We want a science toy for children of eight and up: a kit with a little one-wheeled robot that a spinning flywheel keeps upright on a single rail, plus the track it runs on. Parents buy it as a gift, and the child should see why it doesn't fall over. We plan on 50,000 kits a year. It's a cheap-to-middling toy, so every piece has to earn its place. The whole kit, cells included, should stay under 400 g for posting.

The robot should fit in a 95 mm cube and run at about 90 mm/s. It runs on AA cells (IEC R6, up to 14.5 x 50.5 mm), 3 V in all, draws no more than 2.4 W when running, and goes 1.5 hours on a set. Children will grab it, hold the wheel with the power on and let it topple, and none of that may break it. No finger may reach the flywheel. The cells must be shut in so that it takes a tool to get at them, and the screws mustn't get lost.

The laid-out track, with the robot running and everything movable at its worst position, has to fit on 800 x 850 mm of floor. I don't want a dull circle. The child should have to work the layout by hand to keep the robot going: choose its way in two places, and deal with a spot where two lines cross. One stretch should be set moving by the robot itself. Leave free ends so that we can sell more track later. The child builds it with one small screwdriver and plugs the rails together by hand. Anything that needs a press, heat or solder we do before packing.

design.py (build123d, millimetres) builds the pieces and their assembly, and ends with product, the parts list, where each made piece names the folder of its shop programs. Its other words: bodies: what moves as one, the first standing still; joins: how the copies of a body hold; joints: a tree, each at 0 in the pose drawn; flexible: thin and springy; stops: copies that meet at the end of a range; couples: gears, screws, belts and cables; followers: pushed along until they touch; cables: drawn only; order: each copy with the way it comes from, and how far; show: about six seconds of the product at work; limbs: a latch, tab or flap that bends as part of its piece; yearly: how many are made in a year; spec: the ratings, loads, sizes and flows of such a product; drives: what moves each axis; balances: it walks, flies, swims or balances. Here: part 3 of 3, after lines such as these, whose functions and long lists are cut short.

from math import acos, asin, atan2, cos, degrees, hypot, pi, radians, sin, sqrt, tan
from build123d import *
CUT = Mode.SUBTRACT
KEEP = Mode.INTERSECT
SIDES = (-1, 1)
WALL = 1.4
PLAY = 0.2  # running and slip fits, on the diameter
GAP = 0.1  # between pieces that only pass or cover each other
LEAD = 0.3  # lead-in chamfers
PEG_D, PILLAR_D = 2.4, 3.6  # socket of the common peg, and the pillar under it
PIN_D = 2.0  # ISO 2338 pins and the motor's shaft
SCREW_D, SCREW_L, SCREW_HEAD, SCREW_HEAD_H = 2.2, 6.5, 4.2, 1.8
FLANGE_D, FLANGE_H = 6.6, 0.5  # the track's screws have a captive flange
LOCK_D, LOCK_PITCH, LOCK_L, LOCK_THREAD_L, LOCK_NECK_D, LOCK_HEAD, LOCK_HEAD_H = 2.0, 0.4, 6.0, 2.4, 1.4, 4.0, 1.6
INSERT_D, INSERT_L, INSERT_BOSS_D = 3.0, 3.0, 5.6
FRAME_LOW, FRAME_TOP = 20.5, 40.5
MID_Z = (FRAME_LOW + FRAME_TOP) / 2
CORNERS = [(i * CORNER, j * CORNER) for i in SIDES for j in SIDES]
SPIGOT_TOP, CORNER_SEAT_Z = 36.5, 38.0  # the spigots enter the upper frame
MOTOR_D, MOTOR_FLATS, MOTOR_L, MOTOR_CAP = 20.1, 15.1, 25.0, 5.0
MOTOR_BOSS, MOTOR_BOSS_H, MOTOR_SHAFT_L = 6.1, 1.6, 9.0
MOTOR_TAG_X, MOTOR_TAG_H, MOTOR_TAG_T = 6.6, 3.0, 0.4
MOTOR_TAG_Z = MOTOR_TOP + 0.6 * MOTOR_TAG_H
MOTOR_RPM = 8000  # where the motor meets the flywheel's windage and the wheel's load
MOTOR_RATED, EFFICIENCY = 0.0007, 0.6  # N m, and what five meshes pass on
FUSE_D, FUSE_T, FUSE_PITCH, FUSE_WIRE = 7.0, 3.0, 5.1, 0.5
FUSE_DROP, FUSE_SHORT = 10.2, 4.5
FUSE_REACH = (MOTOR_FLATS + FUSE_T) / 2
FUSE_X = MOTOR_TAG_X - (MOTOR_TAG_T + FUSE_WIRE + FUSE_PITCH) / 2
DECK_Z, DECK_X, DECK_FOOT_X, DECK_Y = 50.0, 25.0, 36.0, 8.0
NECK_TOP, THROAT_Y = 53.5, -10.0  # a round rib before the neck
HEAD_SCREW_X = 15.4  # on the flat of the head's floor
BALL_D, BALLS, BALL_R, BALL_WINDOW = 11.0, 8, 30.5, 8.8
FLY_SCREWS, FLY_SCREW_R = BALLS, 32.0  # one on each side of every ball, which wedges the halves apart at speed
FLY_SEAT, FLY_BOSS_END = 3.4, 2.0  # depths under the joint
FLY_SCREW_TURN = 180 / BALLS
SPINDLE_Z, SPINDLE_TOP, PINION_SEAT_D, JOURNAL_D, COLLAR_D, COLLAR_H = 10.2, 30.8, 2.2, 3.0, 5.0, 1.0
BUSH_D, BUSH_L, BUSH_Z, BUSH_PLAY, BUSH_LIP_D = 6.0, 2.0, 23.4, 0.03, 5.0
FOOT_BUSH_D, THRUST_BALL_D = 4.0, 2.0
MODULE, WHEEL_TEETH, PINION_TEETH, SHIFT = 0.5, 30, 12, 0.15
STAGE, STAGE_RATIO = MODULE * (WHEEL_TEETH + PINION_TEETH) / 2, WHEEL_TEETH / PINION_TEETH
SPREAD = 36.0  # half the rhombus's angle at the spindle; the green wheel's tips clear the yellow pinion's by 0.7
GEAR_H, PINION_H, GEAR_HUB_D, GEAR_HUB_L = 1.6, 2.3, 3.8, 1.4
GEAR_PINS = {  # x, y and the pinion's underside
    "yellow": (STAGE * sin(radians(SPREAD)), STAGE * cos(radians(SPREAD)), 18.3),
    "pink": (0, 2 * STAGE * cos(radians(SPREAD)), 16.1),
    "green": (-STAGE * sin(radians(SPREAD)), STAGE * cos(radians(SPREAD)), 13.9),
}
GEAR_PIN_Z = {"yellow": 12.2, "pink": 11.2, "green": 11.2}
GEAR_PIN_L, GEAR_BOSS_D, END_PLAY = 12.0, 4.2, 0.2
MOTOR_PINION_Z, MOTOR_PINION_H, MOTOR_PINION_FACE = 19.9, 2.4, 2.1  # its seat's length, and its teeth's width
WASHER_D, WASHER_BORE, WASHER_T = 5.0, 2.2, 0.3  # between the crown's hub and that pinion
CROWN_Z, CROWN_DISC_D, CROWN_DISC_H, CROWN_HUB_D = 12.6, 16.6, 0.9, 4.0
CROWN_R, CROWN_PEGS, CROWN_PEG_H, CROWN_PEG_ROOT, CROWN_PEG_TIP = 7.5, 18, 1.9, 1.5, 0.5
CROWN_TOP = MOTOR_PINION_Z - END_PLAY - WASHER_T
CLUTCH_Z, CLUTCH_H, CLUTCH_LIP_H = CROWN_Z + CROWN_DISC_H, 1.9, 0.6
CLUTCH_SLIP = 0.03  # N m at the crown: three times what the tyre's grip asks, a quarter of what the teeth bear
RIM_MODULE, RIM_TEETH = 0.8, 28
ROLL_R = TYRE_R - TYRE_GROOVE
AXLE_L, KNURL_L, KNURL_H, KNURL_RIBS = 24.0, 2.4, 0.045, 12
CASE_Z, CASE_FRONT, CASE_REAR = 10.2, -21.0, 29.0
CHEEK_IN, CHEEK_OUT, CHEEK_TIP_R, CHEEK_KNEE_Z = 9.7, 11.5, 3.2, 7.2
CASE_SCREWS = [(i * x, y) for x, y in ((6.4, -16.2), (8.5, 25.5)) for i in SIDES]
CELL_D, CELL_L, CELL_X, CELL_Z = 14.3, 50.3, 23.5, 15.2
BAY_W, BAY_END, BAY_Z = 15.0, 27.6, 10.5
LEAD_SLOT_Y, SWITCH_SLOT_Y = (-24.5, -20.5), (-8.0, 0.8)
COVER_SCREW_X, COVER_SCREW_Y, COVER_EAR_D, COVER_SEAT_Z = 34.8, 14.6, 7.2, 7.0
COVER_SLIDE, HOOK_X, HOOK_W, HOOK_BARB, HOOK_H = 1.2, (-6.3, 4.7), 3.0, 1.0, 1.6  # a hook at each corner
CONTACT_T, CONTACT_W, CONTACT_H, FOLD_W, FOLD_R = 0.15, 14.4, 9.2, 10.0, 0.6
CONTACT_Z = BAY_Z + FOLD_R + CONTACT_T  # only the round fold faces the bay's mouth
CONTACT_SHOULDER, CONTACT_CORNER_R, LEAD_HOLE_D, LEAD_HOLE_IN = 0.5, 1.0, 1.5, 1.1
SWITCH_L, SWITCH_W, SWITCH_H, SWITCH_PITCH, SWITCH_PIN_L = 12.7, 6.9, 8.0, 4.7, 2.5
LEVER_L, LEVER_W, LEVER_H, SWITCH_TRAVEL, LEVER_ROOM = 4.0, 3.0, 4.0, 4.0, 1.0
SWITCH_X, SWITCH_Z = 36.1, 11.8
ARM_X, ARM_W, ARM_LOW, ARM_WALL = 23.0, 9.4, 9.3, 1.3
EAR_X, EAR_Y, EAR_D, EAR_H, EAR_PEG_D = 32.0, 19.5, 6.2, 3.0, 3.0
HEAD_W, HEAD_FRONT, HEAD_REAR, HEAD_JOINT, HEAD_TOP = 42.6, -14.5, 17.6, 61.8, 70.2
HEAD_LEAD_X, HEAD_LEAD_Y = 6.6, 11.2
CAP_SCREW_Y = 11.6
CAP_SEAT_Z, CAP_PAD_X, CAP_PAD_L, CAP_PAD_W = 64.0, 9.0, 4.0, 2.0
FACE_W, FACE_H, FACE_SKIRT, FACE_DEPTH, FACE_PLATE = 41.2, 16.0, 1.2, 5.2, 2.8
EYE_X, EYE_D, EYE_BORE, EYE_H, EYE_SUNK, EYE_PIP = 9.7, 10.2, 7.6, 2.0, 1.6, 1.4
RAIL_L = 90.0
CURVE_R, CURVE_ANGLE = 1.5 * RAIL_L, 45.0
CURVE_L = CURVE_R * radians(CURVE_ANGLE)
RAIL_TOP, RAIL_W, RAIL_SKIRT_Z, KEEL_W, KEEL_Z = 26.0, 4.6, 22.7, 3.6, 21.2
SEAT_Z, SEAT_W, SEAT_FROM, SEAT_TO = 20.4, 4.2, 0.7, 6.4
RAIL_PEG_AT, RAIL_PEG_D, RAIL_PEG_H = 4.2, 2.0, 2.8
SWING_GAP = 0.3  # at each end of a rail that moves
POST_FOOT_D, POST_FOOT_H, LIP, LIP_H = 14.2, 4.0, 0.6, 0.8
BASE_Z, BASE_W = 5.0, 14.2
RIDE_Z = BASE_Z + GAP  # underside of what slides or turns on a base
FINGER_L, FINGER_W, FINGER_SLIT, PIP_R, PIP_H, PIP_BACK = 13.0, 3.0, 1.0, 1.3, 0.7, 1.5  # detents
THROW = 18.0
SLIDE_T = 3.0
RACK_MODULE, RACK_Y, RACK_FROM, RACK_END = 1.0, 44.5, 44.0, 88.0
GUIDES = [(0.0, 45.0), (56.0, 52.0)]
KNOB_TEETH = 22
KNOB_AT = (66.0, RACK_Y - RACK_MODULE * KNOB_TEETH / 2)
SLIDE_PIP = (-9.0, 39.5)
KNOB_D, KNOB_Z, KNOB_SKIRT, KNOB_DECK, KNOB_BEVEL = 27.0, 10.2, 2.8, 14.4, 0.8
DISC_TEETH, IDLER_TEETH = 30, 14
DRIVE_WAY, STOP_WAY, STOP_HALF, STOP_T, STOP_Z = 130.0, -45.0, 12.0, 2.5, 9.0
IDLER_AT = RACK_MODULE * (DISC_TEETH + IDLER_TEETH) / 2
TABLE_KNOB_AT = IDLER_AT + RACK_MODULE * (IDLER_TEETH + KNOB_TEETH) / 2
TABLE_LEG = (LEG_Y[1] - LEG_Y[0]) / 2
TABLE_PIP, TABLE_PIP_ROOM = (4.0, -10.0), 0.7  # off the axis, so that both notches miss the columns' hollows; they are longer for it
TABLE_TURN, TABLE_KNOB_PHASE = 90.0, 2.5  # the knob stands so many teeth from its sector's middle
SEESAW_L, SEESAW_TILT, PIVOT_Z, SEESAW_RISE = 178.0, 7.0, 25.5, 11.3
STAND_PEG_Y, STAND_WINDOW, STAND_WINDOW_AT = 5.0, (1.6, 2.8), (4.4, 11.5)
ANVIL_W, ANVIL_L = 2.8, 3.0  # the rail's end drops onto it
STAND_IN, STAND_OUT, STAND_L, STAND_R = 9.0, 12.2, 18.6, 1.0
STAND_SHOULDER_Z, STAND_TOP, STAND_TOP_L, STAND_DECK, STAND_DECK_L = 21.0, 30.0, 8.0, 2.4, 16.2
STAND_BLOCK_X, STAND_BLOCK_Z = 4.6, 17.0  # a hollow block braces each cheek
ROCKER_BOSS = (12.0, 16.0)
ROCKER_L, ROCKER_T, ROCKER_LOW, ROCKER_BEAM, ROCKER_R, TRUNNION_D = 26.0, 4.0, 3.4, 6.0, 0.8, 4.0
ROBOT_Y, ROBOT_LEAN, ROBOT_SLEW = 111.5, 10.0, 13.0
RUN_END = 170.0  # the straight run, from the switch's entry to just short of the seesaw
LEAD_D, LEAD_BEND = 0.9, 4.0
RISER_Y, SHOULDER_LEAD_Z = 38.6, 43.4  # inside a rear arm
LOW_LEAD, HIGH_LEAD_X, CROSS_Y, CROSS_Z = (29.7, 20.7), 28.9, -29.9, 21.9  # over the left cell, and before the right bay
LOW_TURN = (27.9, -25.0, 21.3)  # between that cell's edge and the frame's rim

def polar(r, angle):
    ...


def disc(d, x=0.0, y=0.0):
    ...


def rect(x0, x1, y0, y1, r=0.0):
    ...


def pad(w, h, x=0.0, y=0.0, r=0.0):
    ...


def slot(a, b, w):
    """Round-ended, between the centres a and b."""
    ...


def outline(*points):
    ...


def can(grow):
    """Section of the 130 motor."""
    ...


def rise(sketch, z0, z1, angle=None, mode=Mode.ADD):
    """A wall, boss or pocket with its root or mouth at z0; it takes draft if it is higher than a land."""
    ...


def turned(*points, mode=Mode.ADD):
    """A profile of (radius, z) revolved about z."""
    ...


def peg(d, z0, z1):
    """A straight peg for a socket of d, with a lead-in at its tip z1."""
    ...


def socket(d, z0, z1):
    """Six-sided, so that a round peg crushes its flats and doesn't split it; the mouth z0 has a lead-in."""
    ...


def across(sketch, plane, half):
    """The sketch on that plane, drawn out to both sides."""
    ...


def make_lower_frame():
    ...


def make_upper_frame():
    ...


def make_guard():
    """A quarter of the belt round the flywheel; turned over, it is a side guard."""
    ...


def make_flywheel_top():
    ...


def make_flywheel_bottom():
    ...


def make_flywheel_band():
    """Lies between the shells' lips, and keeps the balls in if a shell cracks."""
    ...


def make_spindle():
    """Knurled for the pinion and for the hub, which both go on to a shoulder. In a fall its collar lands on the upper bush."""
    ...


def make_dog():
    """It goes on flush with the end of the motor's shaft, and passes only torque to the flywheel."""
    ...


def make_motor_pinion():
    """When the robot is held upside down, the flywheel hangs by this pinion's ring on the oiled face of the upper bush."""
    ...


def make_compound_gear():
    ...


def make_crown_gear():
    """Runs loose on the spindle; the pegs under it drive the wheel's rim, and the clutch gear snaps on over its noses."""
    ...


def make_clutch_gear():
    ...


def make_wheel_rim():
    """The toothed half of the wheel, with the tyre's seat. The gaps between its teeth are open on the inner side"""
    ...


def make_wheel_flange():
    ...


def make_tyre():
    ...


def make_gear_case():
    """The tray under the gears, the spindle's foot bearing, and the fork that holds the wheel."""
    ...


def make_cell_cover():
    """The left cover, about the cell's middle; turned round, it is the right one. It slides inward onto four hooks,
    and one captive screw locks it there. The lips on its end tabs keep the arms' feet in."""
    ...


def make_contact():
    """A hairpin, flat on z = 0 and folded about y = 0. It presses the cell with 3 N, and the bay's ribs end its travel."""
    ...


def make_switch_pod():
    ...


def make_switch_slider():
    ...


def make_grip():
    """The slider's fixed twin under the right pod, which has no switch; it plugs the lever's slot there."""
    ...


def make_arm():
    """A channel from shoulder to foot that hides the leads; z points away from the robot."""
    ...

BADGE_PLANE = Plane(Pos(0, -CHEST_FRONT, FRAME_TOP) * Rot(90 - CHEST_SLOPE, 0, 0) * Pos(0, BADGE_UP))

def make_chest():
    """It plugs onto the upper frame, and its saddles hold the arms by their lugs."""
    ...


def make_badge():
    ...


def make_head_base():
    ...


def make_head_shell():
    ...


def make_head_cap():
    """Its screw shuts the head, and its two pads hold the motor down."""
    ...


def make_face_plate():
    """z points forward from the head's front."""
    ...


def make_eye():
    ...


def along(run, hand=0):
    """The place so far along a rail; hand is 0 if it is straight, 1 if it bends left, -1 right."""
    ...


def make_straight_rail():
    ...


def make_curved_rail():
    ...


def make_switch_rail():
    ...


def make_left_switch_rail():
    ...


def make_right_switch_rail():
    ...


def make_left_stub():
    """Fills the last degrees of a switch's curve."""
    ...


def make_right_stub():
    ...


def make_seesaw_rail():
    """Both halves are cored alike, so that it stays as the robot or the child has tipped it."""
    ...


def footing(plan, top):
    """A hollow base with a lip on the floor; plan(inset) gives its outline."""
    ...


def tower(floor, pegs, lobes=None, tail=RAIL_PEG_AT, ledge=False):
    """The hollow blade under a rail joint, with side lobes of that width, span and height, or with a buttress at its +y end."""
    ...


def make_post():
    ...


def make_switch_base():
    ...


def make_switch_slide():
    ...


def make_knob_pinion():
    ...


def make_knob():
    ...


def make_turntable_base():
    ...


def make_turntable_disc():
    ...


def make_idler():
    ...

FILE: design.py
def make_seesaw_base():
    tilt = radians(SEESAW_TILT)
    rest = PIVOT_Z + (SEESAW_RISE - RAIL_TOP + KEEL_Z) * cos(tilt) - SEESAW_L / 2 * sin(tilt)
    with BuildPart() as base:
        footing(lambda inset: slot((0, -RAIL_L), (0, RAIL_L), BASE_W - 2 * inset), BASE_Z)
        with Locations(Pos(0, -RAIL_L), Pos(0, RAIL_L) * Rot(0, 0, 180)):
            tower(BASE_Z, [-1])
            rise(rect(-ANVIL_W / 2, ANVIL_W / 2, SWING_GAP, ANVIL_L), SEAT_Z, rest)
        with Locations(*[(0, j * STAND_PEG_Y) for j in SIDES]):
            peg(PEG_D, BASE_Z, BASE_Z + STAND_DECK)
        with GridLocations(*[2 * v for v in STAND_WINDOW_AT], 2, 2):
            rise(pad(*STAND_WINDOW), BASE_Z, BASE_Z - WALL, mode=CUT)
    return base.part


def make_seesaw_stand():
    side = [(STAND_L, 0), (STAND_L / 2, STAND_SHOULDER_Z), (STAND_TOP_L / 2, STAND_TOP)]
    gable = outline(*side, *[(-y, z) for y, z in side[::-1]])
    r, z, deck = TRUNNION_D / 2 + GAP, PIVOT_Z + GAP, BASE_Z + STAND_DECK
    crutch = disc(2 * r, 0, z) + outline((-r, z), (r, z), (r + GAP, STAND_TOP), (-r - GAP, STAND_TOP))
    with BuildPart() as stand:
        for i in SIDES:
            rise(rect(i * STAND_IN, i * STAND_OUT, -STAND_L / 2, STAND_L / 2, STAND_R), 0, STAND_TOP)
        add(across(gable - crutch, Plane.YZ, STAND_L), mode=KEEP)
        rise(pad(2 * STAND_IN + STAND_R, STAND_DECK_L), 0, STAND_BLOCK_Z)
        rise(pad(2 * STAND_BLOCK_X, STAND_L), STAND_BLOCK_Z, deck, mode=CUT)
        for i in SIDES:
            rise(rect(i * STAND_IN, i * (STAND_OUT + LIP), -STAND_L / 2 - LIP, STAND_L / 2 + LIP, STAND_R), 0, LIP_H)
            rise(rect(i * (STAND_BLOCK_X + WALL), i * STAND_IN, WALL - STAND_DECK_L / 2, STAND_DECK_L / 2 - WALL), STAND_BLOCK_Z, deck, mode=CUT)
        rise(pad(BASE_W + 2 * (LIP + PLAY), 2 * STAND_L), 0, BASE_Z, mode=CUT)
        with Locations(*[(0, j * STAND_PEG_Y) for j in SIDES]):
            socket(PEG_D, BASE_Z, deck)
    return stand.part


def make_rocker():
    """Its origin is the seesaw's pivot."""
    top, span = SEESAW_RISE - RAIL_TOP + SEAT_Z, 2 * (STAND_IN - PLAY)
    blade, beam = pad(ROCKER_T, ROCKER_L, r=ROCKER_R), pad(span, ROCKER_BEAM, r=ROCKER_R) + pad(*ROCKER_BOSS, r=ROCKER_BEAM / 2)
    with BuildPart() as rocker:
        rise(blade, 0, top)
        rise(beam, 0, ROCKER_BEAM / 2)
        rise(blade + beam, 0, -ROCKER_LOW)
        Cylinder(TRUNNION_D / 2, 2 * STAND_OUT, rotation=(0, 90, 0))
        core = pad(span - 2 * WALL, ROCKER_BEAM - 2 * WALL, r=ROCKER_R / 2) + pad(*[v - 2 * WALL for v in ROCKER_BOSS], r=ROCKER_BEAM / 2 - WALL)
        rise(core, -ROCKER_LOW, ROCKER_BEAM / 2 - WALL, mode=CUT)
        with Locations(*[(0, j * TABLE_LEG) for j in SIDES]):
            peg(RAIL_PEG_D, top, top + RAIL_PEG_H)
    return rocker.part


# Bought parts


def make_motor():
    with BuildPart() as motor:
        rise(can(0), 0, MOTOR_CAP - MOTOR_L, 0)
        fillet(motor.faces().sort_by(Axis.Z)[-1].edges(), 0.9)
        rise(can(-0.5), MOTOR_CAP - MOTOR_L, -MOTOR_L, 0)
        rise(disc(MOTOR_BOSS), 0, MOTOR_BOSS_H)
        rise(disc(MOTOR_BOSS), -MOTOR_L, -MOTOR_L - MOTOR_TAG_H / 2)
        rise(disc(PIN_D + 0.04), MOTOR_BOSS_H, -MOTOR_BOSS_H - 1, 0, CUT)
        for i in SIDES:
            rise(pad(MOTOR_TAG_T, 2.0, i * MOTOR_TAG_X), -MOTOR_L, -MOTOR_L - MOTOR_TAG_H)
    return motor.part


def make_motor_shaft():
    with BuildPart() as shaft:
        rise(disc(PIN_D), -MOTOR_BOSS_H - 0.9, MOTOR_SHAFT_L, 0)
        chamfer(shaft.edges().group_by(Axis.Z)[-1], 0.2)
    return shaft.part


def make_pin(length):
    r = PIN_D / 2
    with BuildPart() as pin:
        turned((0, 0), (r - 0.2, 0), (r, 0.2), (r, length - 0.2), (r - 0.2, length), (0, length))
    return pin.part


def make_axle():
    """Its knurl, at the upper end, keeps it in the left cheek."""
    with BuildPart() as axle:
        add(make_pin(AXLE_L))
        with PolarLocations(PIN_D / 2, KNURL_RIBS):
            rib = outline((-KNURL_H, -2 * KNURL_H), (KNURL_H, 0), (-KNURL_H, 2 * KNURL_H))
            rise(rib, AXLE_L - KNURL_L, AXLE_L - LEAD)
    return axle.part


def make_bush(d, shaft):
    with BuildPart() as bush:
        rise(disc(d) - disc(shaft + BUSH_PLAY), 0, BUSH_L)
        chamfer(bush.edges().filter_by(GeomType.CIRCLE), GAP)
    return bush.part


def make_ring(d, hole, z0, z1):
    """A washer or an insert."""
    with BuildPart() as ring:
        rise(disc(d) - disc(hole), z0, z1)
    return ring.part


def make_fuse():
    """A disc on two legs, which are bent over at z = 0; the long one lies along the motor's tag."""
    with BuildPart() as fuse:
        add(Pos(0, -FUSE_REACH, -FUSE_DROP) * across(disc(FUSE_D), Plane.XZ, FUSE_T / 2))
        fillet(fuse.edges().filter_by(GeomType.CIRCLE), FUSE_T / 3)
        for i, end in zip(SIDES, (-FUSE_SHORT, PIN_D / 2)):
            x = i * FUSE_PITCH / 2
            with BuildLine() as leg:
                FilletPolyline((x, -FUSE_REACH, -FUSE_DROP), (x, -FUSE_REACH, 0), (x, end, 0), radius=2 * FUSE_WIRE)
            sweep(Pos(x, -FUSE_REACH, -FUSE_DROP) * disc(FUSE_WIRE), leg.line)
    return fuse.part


def make_screw(flange=False):
    r, head = SCREW_D / 2, SCREW_HEAD / 2
    brim = [(FLANGE_D / 2, 0), (FLANGE_D / 2, FLANGE_H), (head, FLANGE_H)] if flange else [(head, 0)]
    with BuildPart() as screw:
        turned((0, -SCREW_L), (0.2, -SCREW_L), (r, 1.76 - SCREW_L), (r, 0), *brim, (head, 1.06), (1.4, SCREW_HEAD_H), (0, SCREW_HEAD_H))
        rise(pad(2.2, 0.5) + pad(0.5, 2.2), SCREW_HEAD_H, SCREW_HEAD_H - 0.9, mode=CUT)
    return screw.part


def make_captive_screw():
    r, neck, head, thread = LOCK_D / 2, LOCK_NECK_D / 2, LOCK_HEAD / 2, LOCK_THREAD_L - LOCK_L
    with BuildPart() as screw:
        turned((0, -LOCK_L), (r - PLAY, -LOCK_L), (r, PLAY - LOCK_L), (r, thread), (neck, thread), (neck, 0),
               (head, 0), (head, 0.7), (1.2, LOCK_HEAD_H), (0, LOCK_HEAD_H))
        rise(pad(2.0, 0.5) + pad(0.5, 2.0), LOCK_HEAD_H, LOCK_HEAD_H - 0.9, mode=CUT)
    return screw.part


def make_ball(d):
    with BuildPart() as ball:
        Sphere(d / 2)
    return ball.part


def make_cell():
    r, shoulder = CELL_D / 2, CELL_L - 1.2
    with BuildPart() as cell:
        turned((0, 0), (r - 0.4, 0), (r, 0.5), (r, shoulder - 0.5), (r - 0.4, shoulder), (2.55, shoulder), (2.55, CELL_L), (0, CELL_L))
    return cell.part


def make_switch_body():
    """Its lever hangs down and slides along y."""
    with BuildPart() as body:
        rise(pad(SWITCH_W, SWITCH_L), 0, SWITCH_H, 0)
        rise(pad(LEVER_W + PLAY, LEVER_L + SWITCH_TRAVEL), 0, 1, mode=CUT)
        for k in (-1, 0, 1):
            rise(pad(1.2, 0.4, 0, k * SWITCH_PITCH), SWITCH_H, SWITCH_H + SWITCH_PIN_L)
    return body.part


def make_switch_lever():
    with BuildPart() as lever:
        rise(pad(LEVER_W, LEVER_L), 0.95, -LEVER_H, 0)
    return lever.part


# Places

ROBOT = Pos(0, ROBOT_Y, RAIL_TOP + ROLL_R) * Rot(-ROBOT_LEAN, 0, 0) * Rot(0, 0, ROBOT_SLEW)
AXLE = ROBOT * Rot(0, 90, 0)
FLYWHEEL = ROBOT * Pos(0, 0, MID_Z)
FORWARD, OVER, ABOUT = Rot(90, 0, 0), Rot(180, 0, 0), Rot(0, 0, 180)
FORE_AFT = [ROBOT, ROBOT * ABOUT]  # the back repeats the chest and its badge
FACE = ROBOT * Pos(0, HEAD_FRONT, HEAD_JOINT) * FORWARD
LEVER = ROBOT * Pos(0, -SWITCH_TRAVEL / 2)  # switched on
SWITCHES = [Pos(0, 0), Pos(-3 * CURVE_R, 3 * CURVE_R + RAIL_L) * Rot(0, 0, -90)]
TABLE = Pos(-2 * CURVE_R, CURVE_R)
SEESAW = Pos(0, 3 * RAIL_L)
PLANK = SEESAW * Pos(0, 0, PIVOT_Z) * Rot(SEESAW_TILT, 0, 0)
IDLER = TABLE * Rot(0, 0, DRIVE_WAY) * Pos(IDLER_AT, 0)
TABLE_KNOB = IDLER * Pos(TABLE_KNOB_AT - IDLER_AT, 0) * Rot(0, 0, 90 - TABLE_KNOB_PHASE * 360 / KNOB_TEETH)
KNOBS = [place * Pos(*KNOB_AT) for place in SWITCHES] + [TABLE_KNOB]

# Each run of track: the unit it leaves, its start, its rails (0 straight, 1 left, -1 right) and the unit it reaches
RUNS = [
    ("Switch base-1", along(RAIL_L), (0,), "Seesaw base-1"),
    ("Switch base-1", along(CURVE_L, 1), (1, 0), "Turntable base-1"),
    ("Turntable base-1", TABLE * Rot(0, 0, 90) * Pos(0, RAIL_L / 2), (0, -1, -1, 0, -1, -1), "Switch base-2"),
    ("Switch base-2", SWITCHES[1] * along(RAIL_L), (0, 0, -1, -1), "Seesaw base-1"),
    ("Switch base-2", SWITCHES[1] * along(CURVE_L, -1), (-1, 0, 0), "Turntable base-1"),
    ("Turntable base-1", TABLE * ABOUT * Pos(0, RAIL_L / 2), (0, 1, 1, 1, 1), "Switch base-1"),
]


def lay_track():
    """Places of the straight rails, curved rails and posts, and which rail plugs onto what."""
    straights, curves, posts, plugs = [], [], [], []
    for behind, place, hands, last in RUNS:
        for k, hand in enumerate(hands, 1):
            end = place * along(CURVE_L if hand else RAIL_L, hand)
            (curves if hand else straights).append(end * ABOUT if hand < 0 else place)
            rail = f"Curved rail-{len(curves)}" if hand else f"Straight rail-{len(straights)}"
            if k < len(hands):
                posts.append(end)
            ahead = f"Post-{len(posts)}" if k < len(hands) else last
            plugs += [[rail, behind, "press"], [rail, ahead, "press"]]
            behind, place = ahead, end
    return straights, curves, posts, plugs


def mesh_turns():
    """How far each pinion is turned to meet the wheel that it drives, from the crown back to the spindle."""
    turns, turn = {}, 0.0
    for name, toward in (("green", SPREAD - 90), ("pink", -SPREAD - 90), ("yellow", 90 + SPREAD), ("spindle", 90 - SPREAD)):
        turn = (toward + (toward + 180 - turn) * STAGE_RATIO) % (360 / PINION_TEETH)
        turns[name] = Rot(0, 0, turn)
    return turns


STRAIGHTS, CURVES, POSTS, PLUGS = lay_track()
TURNS = mesh_turns()

SCREWS = {
    "flywheel": [FLYWHEEL * Pos(*polar(FLY_SCREW_R, FLY_SCREW_TURN + 360 * k / FLY_SCREWS), -FLY_SEAT) * OVER for k in range(FLY_SCREWS)],
    "case": [ROBOT * Pos(x, y, CASE_Z) * OVER for x, y in CASE_SCREWS],
    "corners": [ROBOT * Pos(x, y, CORNER_SEAT_Z) for x, y in CORNERS],
    "head": [ROBOT * Pos(i * HEAD_SCREW_X, 0, NECK_TOP + WALL) for i in SIDES],
    "cap": [ROBOT * Pos(0, CAP_SCREW_Y, CAP_SEAT_Z + WALL)],
}
LOCKS = [side * Pos(COVER_SCREW_X, COVER_SCREW_Y) for side in FORE_AFT]
FLANGED_SCREWS = [place * Pos(x, y, RIDE_Z + SLIDE_T + PLAY) for place in SWITCHES for x, y in GUIDES]
FLANGED_SCREWS += [place * Pos(0, 0, RIDE_Z + SLIDE_T + PLAY) for place in (TABLE, IDLER)] + [place * Pos(0, 0, KNOB_Z + PLAY) for place in KNOBS]

if __name__ == "__main__":
    guard, gear, arm, chest, badge, eye = make_guard(), make_compound_gear(), make_arm(), make_chest(), make_badge(), make_eye()
    ball, cell, contact, cover, gear_pin = make_ball(BALL_D), make_cell(), make_contact(), make_cell_cover(), make_pin(GEAR_PIN_L)
    screw, flanged_screw, captive_screw = make_screw(), make_screw(flange=True), make_captive_screw()
    pod, insert = make_switch_pod(), make_ring(INSERT_D, LOCK_D, 0, -INSERT_L)
    straight, curve, post = make_straight_rail(), make_curved_rail(), make_post()
    base, slide, pinion, knob = make_switch_base(), make_switch_slide(), make_knob_pinion(), make_knob()
    rail, left_rail, right_rail = make_switch_rail(), make_left_switch_rail(), make_right_switch_rail()
    left_stub, right_stub = make_left_stub(), make_right_stub()
    assembly = Compound(children=[
        ROBOT * make_lower_frame(),  # Lower frame-1
        ROBOT * make_upper_frame(),  # Upper frame-1
        *[side * Pos(0, 0, MID_Z) * guard for side in FORE_AFT],  # End guard
        *[side * Pos(0, 0, MID_Z) * Rot(0, 0, 90) * Rot(0, 180, 0) * guard for side in FORE_AFT],  # Side guard
        FLYWHEEL * make_flywheel_top(),  # Flywheel top-1
        FLYWHEEL * make_flywheel_bottom(),  # Flywheel bottom-1
        *[FLYWHEEL * Pos(*polar(BALL_R, 360 * k / BALLS)) * ball for k in range(BALLS)],  # Ball
        FLYWHEEL * make_flywheel_band(),  # Flywheel band-1
        ROBOT * make_spindle(),  # Spindle-1
        ROBOT * Pos(0, 0, BUSH_Z) * make_bush(BUSH_D, JOURNAL_D),  # Bush-1
        ROBOT * Pos(0, 0, SPINDLE_Z) * make_bush(FOOT_BUSH_D, PIN_D),  # Foot bush-1
        ROBOT * Pos(0, 0, SPINDLE_Z - THRUST_BALL_D / 2) * make_ball(THRUST_BALL_D),  # Thrust ball-1
        ROBOT * Pos(FUSE_X, 0, MOTOR_TAG_Z) * make_fuse(),  # Fuse-1
        ROBOT * Pos(0, 0, FRAME_TOP) * OVER * make_motor(),  # Motor-1
        ROBOT * Pos(0, 0, FRAME_TOP) * OVER * make_motor_shaft(),  # Motor shaft-1
        ROBOT * Pos(0, 0, FRAME_TOP - MOTOR_SHAFT_L) * make_dog(),  # Dog-1
        ROBOT * Pos(0, 0, MOTOR_PINION_Z) * TURNS["spindle"] * make_motor_pinion(),  # Motor pinion-1
        ROBOT * Pos(*GEAR_PINS["yellow"]) * TURNS["yellow"] * gear,  # Yellow gear-1
        ROBOT * Pos(*GEAR_PINS["pink"]) * TURNS["pink"] * gear,  # Pink gear-1
        ROBOT * Pos(*GEAR_PINS["green"]) * TURNS["green"] * gear,  # Green gear-1
        *[ROBOT * Pos(x, y, GEAR_PIN_Z[name]) * gear_pin for name, (x, y, z) in GEAR_PINS.items()],  # Gear pin
        ROBOT * make_crown_gear(),  # Crown gear-1
        ROBOT * Pos(0, 0, CLUTCH_Z) * make_clutch_gear(),  # Clutch gear-1
        ROBOT * Pos(0, 0, CROWN_TOP) * make_ring(WASHER_D, WASHER_BORE, 0, WASHER_T),  # Thrust washer-1
        ROBOT * make_gear_case(),  # Gear case-1
        AXLE * make_wheel_rim(),  # Wheel rim-1
        AXLE * make_wheel_flange(),  # Wheel flange-1
        AXLE * make_tyre(),  # Tyre-1
        AXLE * Pos(0, 0, -AXLE_L / 2) * make_axle(),  # Axle-1
        *[side * Pos(CELL_X, -CELL_L / 2, CELL_Z) * Rot(-90, 0, 0) * cell for side in FORE_AFT],  # Cell
        *[side * Pos(i * CELL_X, BAY_END, CONTACT_Z) * FORWARD * contact for side in FORE_AFT for i in SIDES],  # Contact
        *[side * Pos(CELL_X, 0) * cover for side in FORE_AFT],  # Cell cover
        *[place * Pos(0, 0, BAY_Z) * OVER * insert for place in LOCKS],  # Insert
        *[place * Pos(0, 0, COVER_SEAT_Z) * OVER * captive_screw for place in LOCKS],  # Captive screw
        *[side * pod for side in FORE_AFT],  # Switch pod
        ROBOT * ABOUT * make_grip(),  # Grip-1
        ROBOT * Pos(SWITCH_X, 0, SWITCH_Z) * make_switch_body(),  # Power switch-1
        LEVER * Pos(SWITCH_X, 0, SWITCH_Z) * make_switch_lever(),  # Power switch lever-1
        LEVER * make_switch_slider(),  # Switch slider-1
        *[side * Pos(i * ARM_X, 0) * FORWARD * arm for side in FORE_AFT for i in SIDES],  # Arm
        *[side * chest for side in FORE_AFT],  # Chest
        *[side * BADGE_PLANE.location * badge for side in FORE_AFT],  # Badge
        ROBOT * make_head_base(),  # Head base-1
        ROBOT * make_head_shell(),  # Head shell-1
        ROBOT * make_head_cap(),  # Head cap-1
        FACE * make_face_plate(),  # Face plate-1
        *[FACE * Pos(i * EYE_X, 0, FACE_DEPTH - EYE_SUNK) * eye for i in SIDES],  # Eye
        *[place * screw for places in SCREWS.values() for place in places],  # Screw
        *[place * straight for place in STRAIGHTS],  # Straight rail
        *[place * curve for place in CURVES],  # Curved rail
        *[place * post for place in POSTS],  # Post
        *[place * base for place in SWITCHES],  # Switch base
        *[place * slide for place in SWITCHES],  # Switch slide
        *[place * rail for place in SWITCHES + [TABLE * Rot(0, 0, 90) * Pos(0, -RAIL_L / 2)]],  # Switch rail
        *[place * Pos(-THROW, 0) * left_rail for place in SWITCHES],  # Left switch rail
        *[place * Pos(THROW, 0) * right_rail for place in SWITCHES],  # Right switch rail
        *[place * left_stub for place in SWITCHES],  # Left stub
        *[place * right_stub for place in SWITCHES],  # Right stub
        *[place * pinion for place in KNOBS],  # Knob pinion
        *[place * Rot(0, 0, turn) * knob for place, turn in zip(KNOBS, (0, 0, 90))],  # Knob
        TABLE * make_turntable_base(),  # Turntable base-1
        TABLE * make_turntable_disc(),  # Turntable disc-1
        IDLER * make_idler(),  # Idler-1
        *[place * flanged_screw for place in FLANGED_SCREWS],  # Flanged screw
        SEESAW * make_seesaw_base(),  # Seesaw base-1
        SEESAW * make_seesaw_stand(),  # Seesaw stand-1
        PLANK * make_rocker(),  # Rocker-1
        PLANK * Pos(0, 0, SEESAW_RISE - RAIL_TOP) * make_seesaw_rail(),  # Seesaw rail-1
    ])


def at(x=0.0, y=0.0, z=0.0, place=ROBOT):
    return [round(v, 4) for v in (place * Pos(x, y, z)).position]


def way(x=0.0, y=0.0, z=0.0, place=ROBOT):
    return [round(v, 6) for v in (place * Pos(x, y, z)).position - place.position]


def copies(name, first, last=None):
    return [f"{name}-{k}" for k in (range(first, last + 1) if last else range(1, first + 1))]


def screws(group):
    places = [name for name, places in SCREWS.items() for _ in places]
    return [f"Screw-{k}" for k, name in enumerate(places, 1) if name == group]


def moulded(name, colour, material="ABS", folder=None):
    return {name: {"folder": folder or name.lower().replace(" ", "_"), "material": material, "finish": f"{colour} plastic"}}


def put(names, direction, travel=30):
    return {"put": [names] if isinstance(names, str) else names, "from": direction, "travel": travel}


def joint(kind, name, on, place, axis, moves=None, **more):
    return {"name": name, "type": kind, "on": on, "moves": moves or name, "at": place, "axis": axis, **more}


def click(name, base, x, y, place):
    """A detent's finger, which the ridge at x, y bends down."""
    root, half = x + PIP_BACK - FINGER_L, (FINGER_W + FINGER_SLIT) / 2
    box = [[root, y - half, BASE_Z - WALL - GAP], [root + FINGER_L + FINGER_SLIT / 2, y + half, BASE_Z + PIP_H + GAP]]
    return {"name": name, "of": base, "box": box, "at": at(root, y, BASE_Z - WALL / 2, place), "axis": way(0, 1, 0, place), "range": [0, 4]}


def wire(colour, *stops):
    """A lead through places on the robot, each with its heading."""
    return {"d": LEAD_D, "finish": f"{colour} plastic", "through": [["robot", at(*place), way(*heading)] for place, heading in stops]}


def motor_lead(colour, i, *end):
    """From a rear contact, up inside the arm, through the back and over the motor."""
    x, bend = i * ARM_X, LEAD_BEND
    return wire(
        colour,
        ((x, BAY_END, TAG_Z), (0, 1, 0)),
        ((x, RISER_Y - bend, TAG_Z), (0, 1, 0)),
        ((x, RISER_Y, TAG_Z + bend), (0, 0, 1)),
        ((x, RISER_Y, SHOULDER_LEAD_Z - bend), (0, 0, 1)),
        ((x, RISER_Y - bend, SHOULDER_LEAD_Z), (0, -1, 0)),
        ((x, EAR_Y + bend, SHOULDER_LEAD_Z), (0, -1, 0)),
        ((x - i * bend, EAR_Y, SHOULDER_LEAD_Z), (-i, 0, 0)),
        ((i * (HEAD_LEAD_X + bend + LEAD_D), EAR_Y - bend, SHOULDER_LEAD_Z + LEAD_D), (-i, -1, 0.4)),
        ((i * HEAD_LEAD_X, HEAD_LEAD_Y, DECK_Z + LEAD_D), (0, 0, 1)),
        ((i * HEAD_LEAD_X, HEAD_LEAD_Y, MOTOR_TAG_Z - bend), (0, 0, 1)),
        *end,
    )


def switch_lead(colour, start, x, z, pin_y):
    """From a front contact, along the left bay's outer corner to a pin of the switch."""
    return wire(
        colour,
        *start,
        ((x, sum(LEAD_SLOT_Y) / 2 + LEAD_D, z), (0, 1, 0)),
        ((x, pin_y - 4.6, z), (0, 1, 0)),
        ((x + 3.2, pin_y - 1.4, z), (1, 0.2, 0)),
        ((SWITCH_X - 0.6, pin_y - 0.4, z), (1, 0.4, 0)),
    )


TEAL, ORANGE, WHITE, BLACK = "#35c8aa", "#f8741a", "#f0f0ec", "#202024"
UP, DOWN, LEFT, RIGHT, FRONT, REAR = way(0, 0, 1), way(0, 0, -1), way(1), way(-1), way(0, -1), way(0, 1)
SKY = [0, 0, 1]
TAG_Z = CONTACT_Z + CONTACT_H - LEAD_HOLE_IN
CROSSING = [  # out of the right bay's end, and under the floor into the left bay
    ((-CELL_X, -BAY_END, TAG_Z), (0.3, -1, 0.8)),
    ((LEAD_BEND - CELL_X, CROSS_Y, CROSS_Z - LEAD), (1, 0, 0.1)),
    ((-CHEEK_OUT, CROSS_Y, CROSS_Z), (1, 0, 0)),
    ((CELL_X - BAY_W / 2 - LEAD_D, sum(LEAD_SLOT_Y) / 2, CROSS_Z), (1, 0, 0)),
    ((CELL_X, -CELL_L / 2 - LEAD_D, CROSS_Z), (1, 0, 0)),
]
RATIO = STAGE_RATIO**4 * RIM_TEETH / CROWN_PEGS  # 60.8 : 1
KNOB_RATIO = -radians(RACK_MODULE * KNOB_TEETH / 2)  # mm of the slide for a degree of its knob
KNOB_TURN, TABLE_KNOB_TURN = -THROW / KNOB_RATIO, TABLE_TURN * DISC_TEETH / KNOB_TEETH
KNOB_RANGES = [[-KNOB_TURN, KNOB_TURN], [-KNOB_TURN, KNOB_TURN], [0, TABLE_KNOB_TURN]]
DETENTS = [["Switch base-1", "Switch slide-1"], ["Switch base-2", "Switch slide-2"], ["Turntable base-1", "Turntable disc-1"]]
MOTOR = {"bought": "small brushed DC motor 130, 3 V, 12000 rpm", "material": "steel"}
POWER_SWITCH = {"bought": "slide switch SPDT, 12.7 x 6.9, 4 mm travel, lever 4, 3 A"}

product = {
    "name": "Gyroscopic monorail robot kit",
    "yearly": 50000,
    "pieces": {
        **moulded("Lower frame", WHITE), **moulded("Upper frame", WHITE),
        **moulded("End guard", BLACK, folder="guard"), **moulded("Side guard", TEAL, folder="guard"),
        **moulded("Flywheel top", TEAL), **moulded("Flywheel bottom", TEAL),
        **moulded("Motor pinion", WHITE, "acetal (POM)"), **moulded("Crown gear", TEAL, "acetal (POM)"),
        **moulded("Dog", WHITE, "acetal (POM)"), **moulded("Clutch gear", WHITE, "PA6"),
        "Spindle": {"folder": "spindle", "material": "case-hardening steel 16MnCr5", "finish": "steel"},
        "Flywheel band": {"folder": "flywheel_band", "material": "stainless spring steel 301", "finish": "steel"},
        **moulded("Yellow gear", "#e6e03c", "acetal (POM)", "compound_gear"),
        **moulded("Pink gear", "#ee82c8", "acetal (POM)", "compound_gear"),
        **moulded("Green gear", "#3ca03c", "acetal (POM)", "compound_gear"),
        **moulded("Gear case", TEAL), **moulded("Wheel rim", ORANGE), **moulded("Wheel flange", ORANGE),
        "Tyre": {"folder": "tyre", "material": "rubber NR", "finish": "black rubber"},
        "Contact": {"folder": "contact", "material": "stainless spring steel 301", "finish": "nickel", "flexible": True},
        **moulded("Cell cover", BLACK), **moulded("Switch pod", BLACK), **moulded("Switch slider", TEAL), **moulded("Grip", TEAL),
        **moulded("Arm", ORANGE), **moulded("Chest", BLACK), **moulded("Badge", ORANGE),
        **moulded("Head base", BLACK), **moulded("Head shell", WHITE), **moulded("Head cap", BLACK),
        **moulded("Face plate", BLACK), **moulded("Eye", TEAL),

        **moulded("Straight rail", TEAL), **moulded("Curved rail", TEAL), **moulded("Post", BLACK),
        **moulded("Switch base", BLACK), **moulded("Switch slide", WHITE), **moulded("Switch rail", ORANGE),
        **moulded("Left switch rail", ORANGE), **moulded("Right switch rail", ORANGE),
        **moulded("Left stub", TEAL), **moulded("Right stub", TEAL),
        **moulded("Knob pinion", TEAL), **moulded("Knob", ORANGE),
        **moulded("Turntable base", BLACK), **moulded("Turntable disc", WHITE), **moulded("Idler", BLACK, "acetal (POM)"),
        **moulded("Seesaw base", BLACK), **moulded("Seesaw stand", WHITE), **moulded("Rocker", TEAL), **moulded("Seesaw rail", ORANGE),
        "Ball": {"bought": "BALL 11", "finish": "chrome"},
        "Thrust ball": {"bought": "BALL 2", "finish": "chrome"},
        "Thrust washer": {"bought": "ptfe washer M2, 2.2 x 5 x 0.3", "material": "PTFE", "finish": "white plastic", "grams": 0.01},
        "Gear pin": {"bought": "ISO2338 2x12"},
        "Axle": {"bought": "steel toy axle 2 x 24, knurled at one end", "material": "steel", "finish": "steel", "grams": 0.6},
        "Bush": {"bought": "sintered bronze bush 3 x 6 x 2", "material": "bronze", "finish": "bronze", "grams": 0.28},
        "Foot bush": {"bought": "sintered bronze bush 2 x 4 x 2", "material": "bronze", "finish": "bronze", "grams": 0.12},
        "Fuse": {"bought": "resettable PTC fuse, radial, 16 V, 0.9 A hold, 1.8 A trip", "material": "steel", "finish": "yellow plastic",
                 "grams": 0.3},
        "Cell": {"bought": "CELL AA", "grams": 23},
        "Screw": {"bought": "TAPPING 2.2x6.5"},
        "Insert": {"bought": "INSERT M2x3"},
        "Captive screw": {"bought": "captive pan-head screw M2 x 6, necked to 1.4", "material": "steel", "finish": "zinc steel", "grams": 0.2,
                          "threads": [{"male": True, "d": LOCK_D, "pitch": LOCK_PITCH,
                                       "from": [0, 0, LOCK_THREAD_L - LOCK_L], "to": [0, 0, -LOCK_L]}]},
        "Flanged screw": {"bought": "flanged pan-head tapping screw 2.2 x 6.5", "material": "steel", "finish": "blackened steel", "grams": 0.4,
                          "threads": [{"male": True, "d": SCREW_D, "pitch": -1.0, "from": [0, 0, 0], "to": [0, 0, -SCREW_L]}]},
        "Motor": {**MOTOR, "finish": "zinc steel", "grams": 16.6},
        "Motor shaft": {**MOTOR, "finish": "steel", "grams": 0.27},
        "Power switch": {**POWER_SWITCH, "material": "zinc steel", "finish": "zinc steel", "grams": 1.54},
        "Power switch lever": {**POWER_SWITCH, "material": "pom", "finish": "black plastic", "grams": 0.3},
    },
    "bodies": {
        "track": ["Switch base-1"],
        "robot": [
            "Lower frame-1", "Upper frame-1", *copies("End guard", 2), *copies("Side guard", 2), "Motor-1", *copies("Gear pin", 3),
            "Bush-1", "Foot bush-1", "Thrust ball-1", "Fuse-1", "Gear case-1", "Axle-1", *copies("Switch pod", 2), "Grip-1", "Power switch-1",
            *copies("Cell", 2), *copies("Contact", 4), *copies("Cell cover", 2), *copies("Insert", 2), *copies("Captive screw", 2),
            *copies("Arm", 4), *copies("Chest", 2), *copies("Badge", 2), "Head base-1", "Head shell-1", "Head cap-1", "Face plate-1",
            *copies("Eye", 2), *[name for group in SCREWS if group != "flywheel" for name in screws(group)],
        ],
        "wheel": ["Wheel rim-1", "Wheel flange-1", "Tyre-1"],
        "crown": ["Crown gear-1", "Clutch gear-1", "Thrust washer-1"],
        "green": ["Green gear-1"], "pink": ["Pink gear-1"], "yellow": ["Yellow gear-1"],
        "flywheel": ["Motor shaft-1", "Dog-1", "Flywheel top-1", "Flywheel bottom-1", "Flywheel band-1", "Spindle-1", "Motor pinion-1",
                     *copies("Ball", BALLS), *screws("flywheel")],
        "power": ["Power switch lever-1", "Switch slider-1"],
        **{f"slide {n}": [f"Switch slide-{n}", f"Switch rail-{n}", f"Left switch rail-{n}", f"Right switch rail-{n}"] for n in (1, 2)},
        **{f"knob {n}": [f"Knob pinion-{n}", f"Knob-{n}"] for n in (1, 2, 3)},
        "turntable": ["Turntable disc-1", "Switch rail-3"],
        "idler": ["Idler-1"],
        "seesaw": ["Rocker-1", "Seesaw rail-1"],
    },
    "joins": [
        *PLUGS,
        ["Fuse-1", "Motor-1", "solder"],
        ["Clutch gear-1", "Crown gear-1", "snap"],
        *[[a, b, "press"] for a, b in (
            ("Dog-1", "Motor shaft-1"), ("Spindle-1", "Flywheel bottom-1"), ("Flywheel top-1", "Flywheel bottom-1"), ("Motor pinion-1", "Spindle-1"),
            ("Bush-1", "Lower frame-1"), ("Foot bush-1", "Gear case-1"), ("Thrust ball-1", "Gear case-1"),
            ("Axle-1", "Gear case-1"), ("Wheel flange-1", "Wheel rim-1"), ("Tyre-1", "Wheel rim-1"),
            ("Grip-1", "Switch pod-2"), ("Switch slider-1", "Power switch lever-1"),
            ("Head shell-1", "Head base-1"), ("Face plate-1", "Head base-1"),
            ("Seesaw stand-1", "Seesaw base-1"), ("Seesaw rail-1", "Rocker-1"), ("Switch rail-3", "Turntable disc-1"))],
        *[[pin, "Lower frame-1", "press"] for pin in copies("Gear pin", 3)],
        *[[f"{a}-{n}", b if "-" in b else f"{b}-{n}", "press"] for n in (1, 2) for a, b in (
            ("Switch pod", "Lower frame-1"), ("Insert", "Lower frame-1"),
            ("Chest", "Upper frame-1"), ("Badge", "Chest"), ("Eye", "Face plate-1"), ("Left stub", "Switch base"), ("Right stub", "Switch base"),
            ("Switch rail", "Switch slide"), ("Left switch rail", "Switch slide"), ("Right switch rail", "Switch slide"))],
        *[[f"Knob-{n}", f"Knob pinion-{n}", "press"] for n in (1, 2, 3)],
    ],
    "joints": [
        joint("slide", "travel", "track", [0, ROBOT_Y, RAIL_TOP], [0, -1, 0], "robot", range=[ROBOT_Y - RUN_END, ROBOT_Y], lifts_off=True),
        joint("hinge", "wheel", "robot", at(), LEFT),
        joint("hinge", "crown", "robot", at(z=CROWN_Z), UP),
        joint("hinge", "flywheel", "robot", at(z=MID_Z), UP),
        *[joint("hinge", name, "robot", at(x, y, z + PINION_H), UP) for name, (x, y, z) in GEAR_PINS.items()],
        joint("slide", "power", "robot", at(SWITCH_X, 0, SWITCH_Z), REAR, range=[0, SWITCH_TRAVEL],
              holds_by=["Power switch-1", "Power switch lever-1"]),
        *[joint("slide", f"slide {n}", "track", at(*GUIDES[0], RIDE_Z, place), way(1, place=place), range=[-THROW, THROW],
                holds_by=DETENTS[n - 1]) for n, place in enumerate(SWITCHES, 1)],
        *[joint("hinge", f"knob {n}", "track", at(z=RIDE_Z + SLIDE_T, place=place), SKY, range=KNOB_RANGES[n - 1])
          for n, place in enumerate(KNOBS, 1)],
        joint("hinge", "turntable", "track", at(z=RIDE_Z, place=TABLE), SKY, range=[0, TABLE_TURN], holds_by=DETENTS[2]),
        joint("hinge", "idler", "track", at(z=RIDE_Z, place=IDLER), SKY),
        joint("hinge", "seesaw", "track", at(place=PLANK), [-1, 0, 0], range=[0, 2 * SEESAW_TILT], lifts_off=True, holds_by="load"),
    ],
    "limbs": [
        *[click(f"click {n}", f"Switch base-{n}", *SLIDE_PIP, place) for n, place in enumerate(SWITCHES, 1)],
        click("click 3", "Turntable base-1", *TABLE_PIP, TABLE),
    ],
    "followers": [{"joint": f"click {n}", "between": [f"click {n}", pair[1]], "toward": -1} for n, pair in enumerate(DETENTS, 1)],
    "stops": [
        *[{"joint": f"slide {n}", "at": i * THROW, "between": [f"Switch slide-{n}", f"Switch base-{n}"]} for n in (1, 2) for i in SIDES],
        *[{"joint": "turntable", "at": end, "between": ["Turntable disc-1", "Turntable base-1"]} for end in (0, TABLE_TURN)],
        *[{"joint": "seesaw", "at": end, "between": ["Seesaw rail-1", "Seesaw base-1"]} for end in (0, 2 * SEESAW_TILT)],
        *[{"joint": "power", "at": end, "between": ["Power switch lever-1", "Power switch-1"]} for end in (0, SWITCH_TRAVEL)],
    ],
    "couples": [
        {"follows": "crown", "drive": "wheel", "ratio": -RIM_TEETH / CROWN_PEGS, "between": ["Crown gear-1", "Wheel rim-1"]},
        {"follows": "green", "drive": "crown", "ratio": -STAGE_RATIO, "between": ["Green gear-1", "Clutch gear-1"]},
        {"follows": "pink", "drive": "green", "ratio": -STAGE_RATIO, "between": ["Pink gear-1", "Green gear-1"]},
        {"follows": "yellow", "drive": "pink", "ratio": -STAGE_RATIO, "between": ["Yellow gear-1", "Pink gear-1"]},
        {"follows": "flywheel", "drive": "yellow", "ratio": -STAGE_RATIO, "between": ["Motor pinion-1", "Yellow gear-1"]},
        {"follows": "wheel", "drive": "travel", "friction": True, "ratio": degrees(1 / ROLL_R), "between": ["Tyre-1", "Straight rail-1"]},
        *[{"follows": f"slide {n}", "drive": f"knob {n}", "ratio": KNOB_RATIO,
           "between": [f"Switch slide-{n}", f"Knob pinion-{n}"]} for n in (1, 2)],
        {"follows": "idler", "drive": "knob 3", "ratio": -KNOB_TEETH / IDLER_TEETH, "between": ["Idler-1", "Knob pinion-3"]},
        {"follows": "turntable", "drive": "idler", "ratio": -IDLER_TEETH / DISC_TEETH, "between": ["Turntable disc-1", "Idler-1"]},
    ],
    "drives": [{  # 91 mm/s along the rail; the same motor turns the flywheel directly, and the clutch caps the peak
        "joint": "wheel", "by": ["Motor-1", "Motor shaft-1"], "speed": round(MOTOR_RPM * 6 / RATIO),
        "rated": round(MOTOR_RATED * RATIO * EFFICIENCY, 3), "peak": round(CLUTCH_SLIP * RIM_TEETH / CROWN_PEGS * EFFICIENCY**0.2, 3),
    }],
    "balances": True,
    # One supply rail: 3 V from two AA cells in series, 0.6 A running and 1.6 A stalled, through the 3 A slide switch and a PTC fuse.
    # The fuse holds 0.9 A and passes the flywheel's run-up; on a stalled motor's can it trips at 1.2 A by 60 C, and at 0.9 A by 80 C.
    # Left cell plus - red lead in the left rear arm - fuse - motor - black lead in the right rear arm - right cell minus;
    # right cell plus - red lead under the floor - switch - black lead - left cell minus. No driver, brake or sensor.
    # The leads come soldered to contacts, switch, fuse and motor, and are laid into open slots as these go in.
    "cables": [
        motor_lead("red", 1, ((MOTOR_TAG_X - LEAD_D, HEAD_LEAD_Y - LEAD_BEND, MOTOR_TAG_Z + LEAD_D), (-0.4, -1, 0)),
                   ((FUSE_X - FUSE_PITCH / 2, -FUSE_SHORT, MOTOR_TAG_Z + FUSE_WIRE), (-0.3, -1, 0))),
        motor_lead("black", -1, *[((-MOTOR_TAG_X, y, MOTOR_TAG_Z), (0, -1, 0)) for y in (HEAD_LEAD_Y - LEAD_BEND, PIN_D / 2)]),
        switch_lead("black", [((CELL_X, CONTACT_T - BAY_END, TAG_Z), (1, 0.5, 0.4)), (LOW_TURN, (0.6, 1, 0))], *LOW_LEAD, -SWITCH_PITCH),
        switch_lead("red", CROSSING, HIGH_LEAD_X, CROSS_Z, 0),
    ],
    "order": [
        {"put": [*copies("Switch base", 2), "Turntable base-1", "Seesaw base-1", *copies("Post", len(POSTS))]},
        put([*copies("Switch slide", 2), "Turntable disc-1", "Seesaw stand-1"], SKY),
        put("Idler-1", SKY), put(copies("Knob pinion", 3), SKY), put(copies("Flanged screw", len(FLANGED_SCREWS)), SKY),
        put([*copies("Knob", 3), "Rocker-1", *copies("Left stub", 2), *copies("Right stub", 2)], SKY),
        put([*copies("Switch rail", 3), *copies("Left switch rail", 2), *copies("Right switch rail", 2)], SKY),
        put("Seesaw rail-1", way(z=1, place=PLANK)),
        *[put(rail, SKY) for rail in copies("Straight rail", len(STRAIGHTS)) + copies("Curved rail", len(CURVES))],
        {"group": "wheel", "steps": [{"put": ["Wheel rim-1"]}, put("Tyre-1", RIGHT), put("Wheel flange-1", RIGHT)]},
        {"group": "fork", "steps": [
            {"put": ["Gear case-1"]}, put("Thrust ball-1", UP), put("Foot bush-1", UP), put("@wheel", DOWN), put("Axle-1", LEFT)]},
        {"group": "flywheel", "steps": [
            {"put": ["Flywheel bottom-1"]}, put("Spindle-1", DOWN), put(copies("Ball", BALLS), UP), put("Flywheel band-1", UP), put("Flywheel top-1", UP),
            put(screws("flywheel"), DOWN)]},
        {"group": "clutch", "steps": [{"put": ["Crown gear-1"]}, put("Clutch gear-1", UP)]},
        {"group": "pod", "steps": [{"put": ["Switch pod-1"]}, put(["Power switch-1", "Power switch lever-1"], UP), put("Switch slider-1", DOWN)]},
        {"group": "motor", "steps": [{"put": ["Motor-1", "Motor shaft-1"]}, put("Dog-1", DOWN), put("Fuse-1", UP)]},
        {"group": "face", "steps": [{"put": ["Face plate-1"]}, put(copies("Eye", 2), FRONT)]},
        {"group": "robot", "steps": [
            {"put": ["Lower frame-1"]}, put([*copies("Insert", 2), *copies("Contact", 4), *copies("Gear pin", 3)], DOWN),
            put("@pod", DOWN), put("Switch pod-2", DOWN), put("Grip-1", DOWN),
            put("Bush-1", UP), put("@flywheel", UP, 40),
            put("Motor pinion-1", DOWN),  # up to its shoulder, while the hub is free to be backed
            *[put(name, DOWN) for name in ("Yellow gear-1", "Pink gear-1", "Green gear-1", "Thrust washer-1", "@clutch", "@fork")],
            put(screws("case"), DOWN),
            put(copies("End guard", 2), UP), put(copies("Side guard", 2), UP), put("Upper frame-1", UP), put(screws("corners"), UP),
            put("@motor", UP, 40),
            put(copies("Arm", 1, 2), FRONT), put(copies("Arm", 3, 4), REAR), put(copies("Chest", 2), UP, 40),
            *[put(f"Badge-{n}", way(z=1, place=side * BADGE_PLANE.location)) for n, side in enumerate(FORE_AFT, 1)],
            put("Head base-1", UP), put(screws("head"), UP),
            put("Head shell-1", UP), put("Head cap-1", UP), put(screws("cap"), UP),
            put("@face", FRONT, 40),
            put(copies("Cell", 2), DOWN, 40),
            *[{"put": [f"Cell cover-{n}"], "path": [way(COVER_SLIDE, place=side), way(z=-30)]} for n, side in enumerate(FORE_AFT, 1)],
            put(copies("Captive screw", 2), DOWN)]},
        put("@robot", SKY, 60),
    ],
    "show": [
        {"move": {"seesaw": 2 * SEESAW_TILT, "knob 1": -KNOB_TURN, "knob 2": KNOB_TURN, "knob 3": TABLE_KNOB_TURN}, "seconds": 1},
        {"move": {"knob 1": 0}, "seconds": 1},
        {"move": {"travel": ROBOT_Y}, "seconds": 2.5, "steady": True},
        {"move": {"knob 2": 0, "knob 3": 0}, "seconds": 1},
    ],
    "spec": {"grams": 370, "volts": 3, "watts": 2.4, "run_hours": 1.5},
}
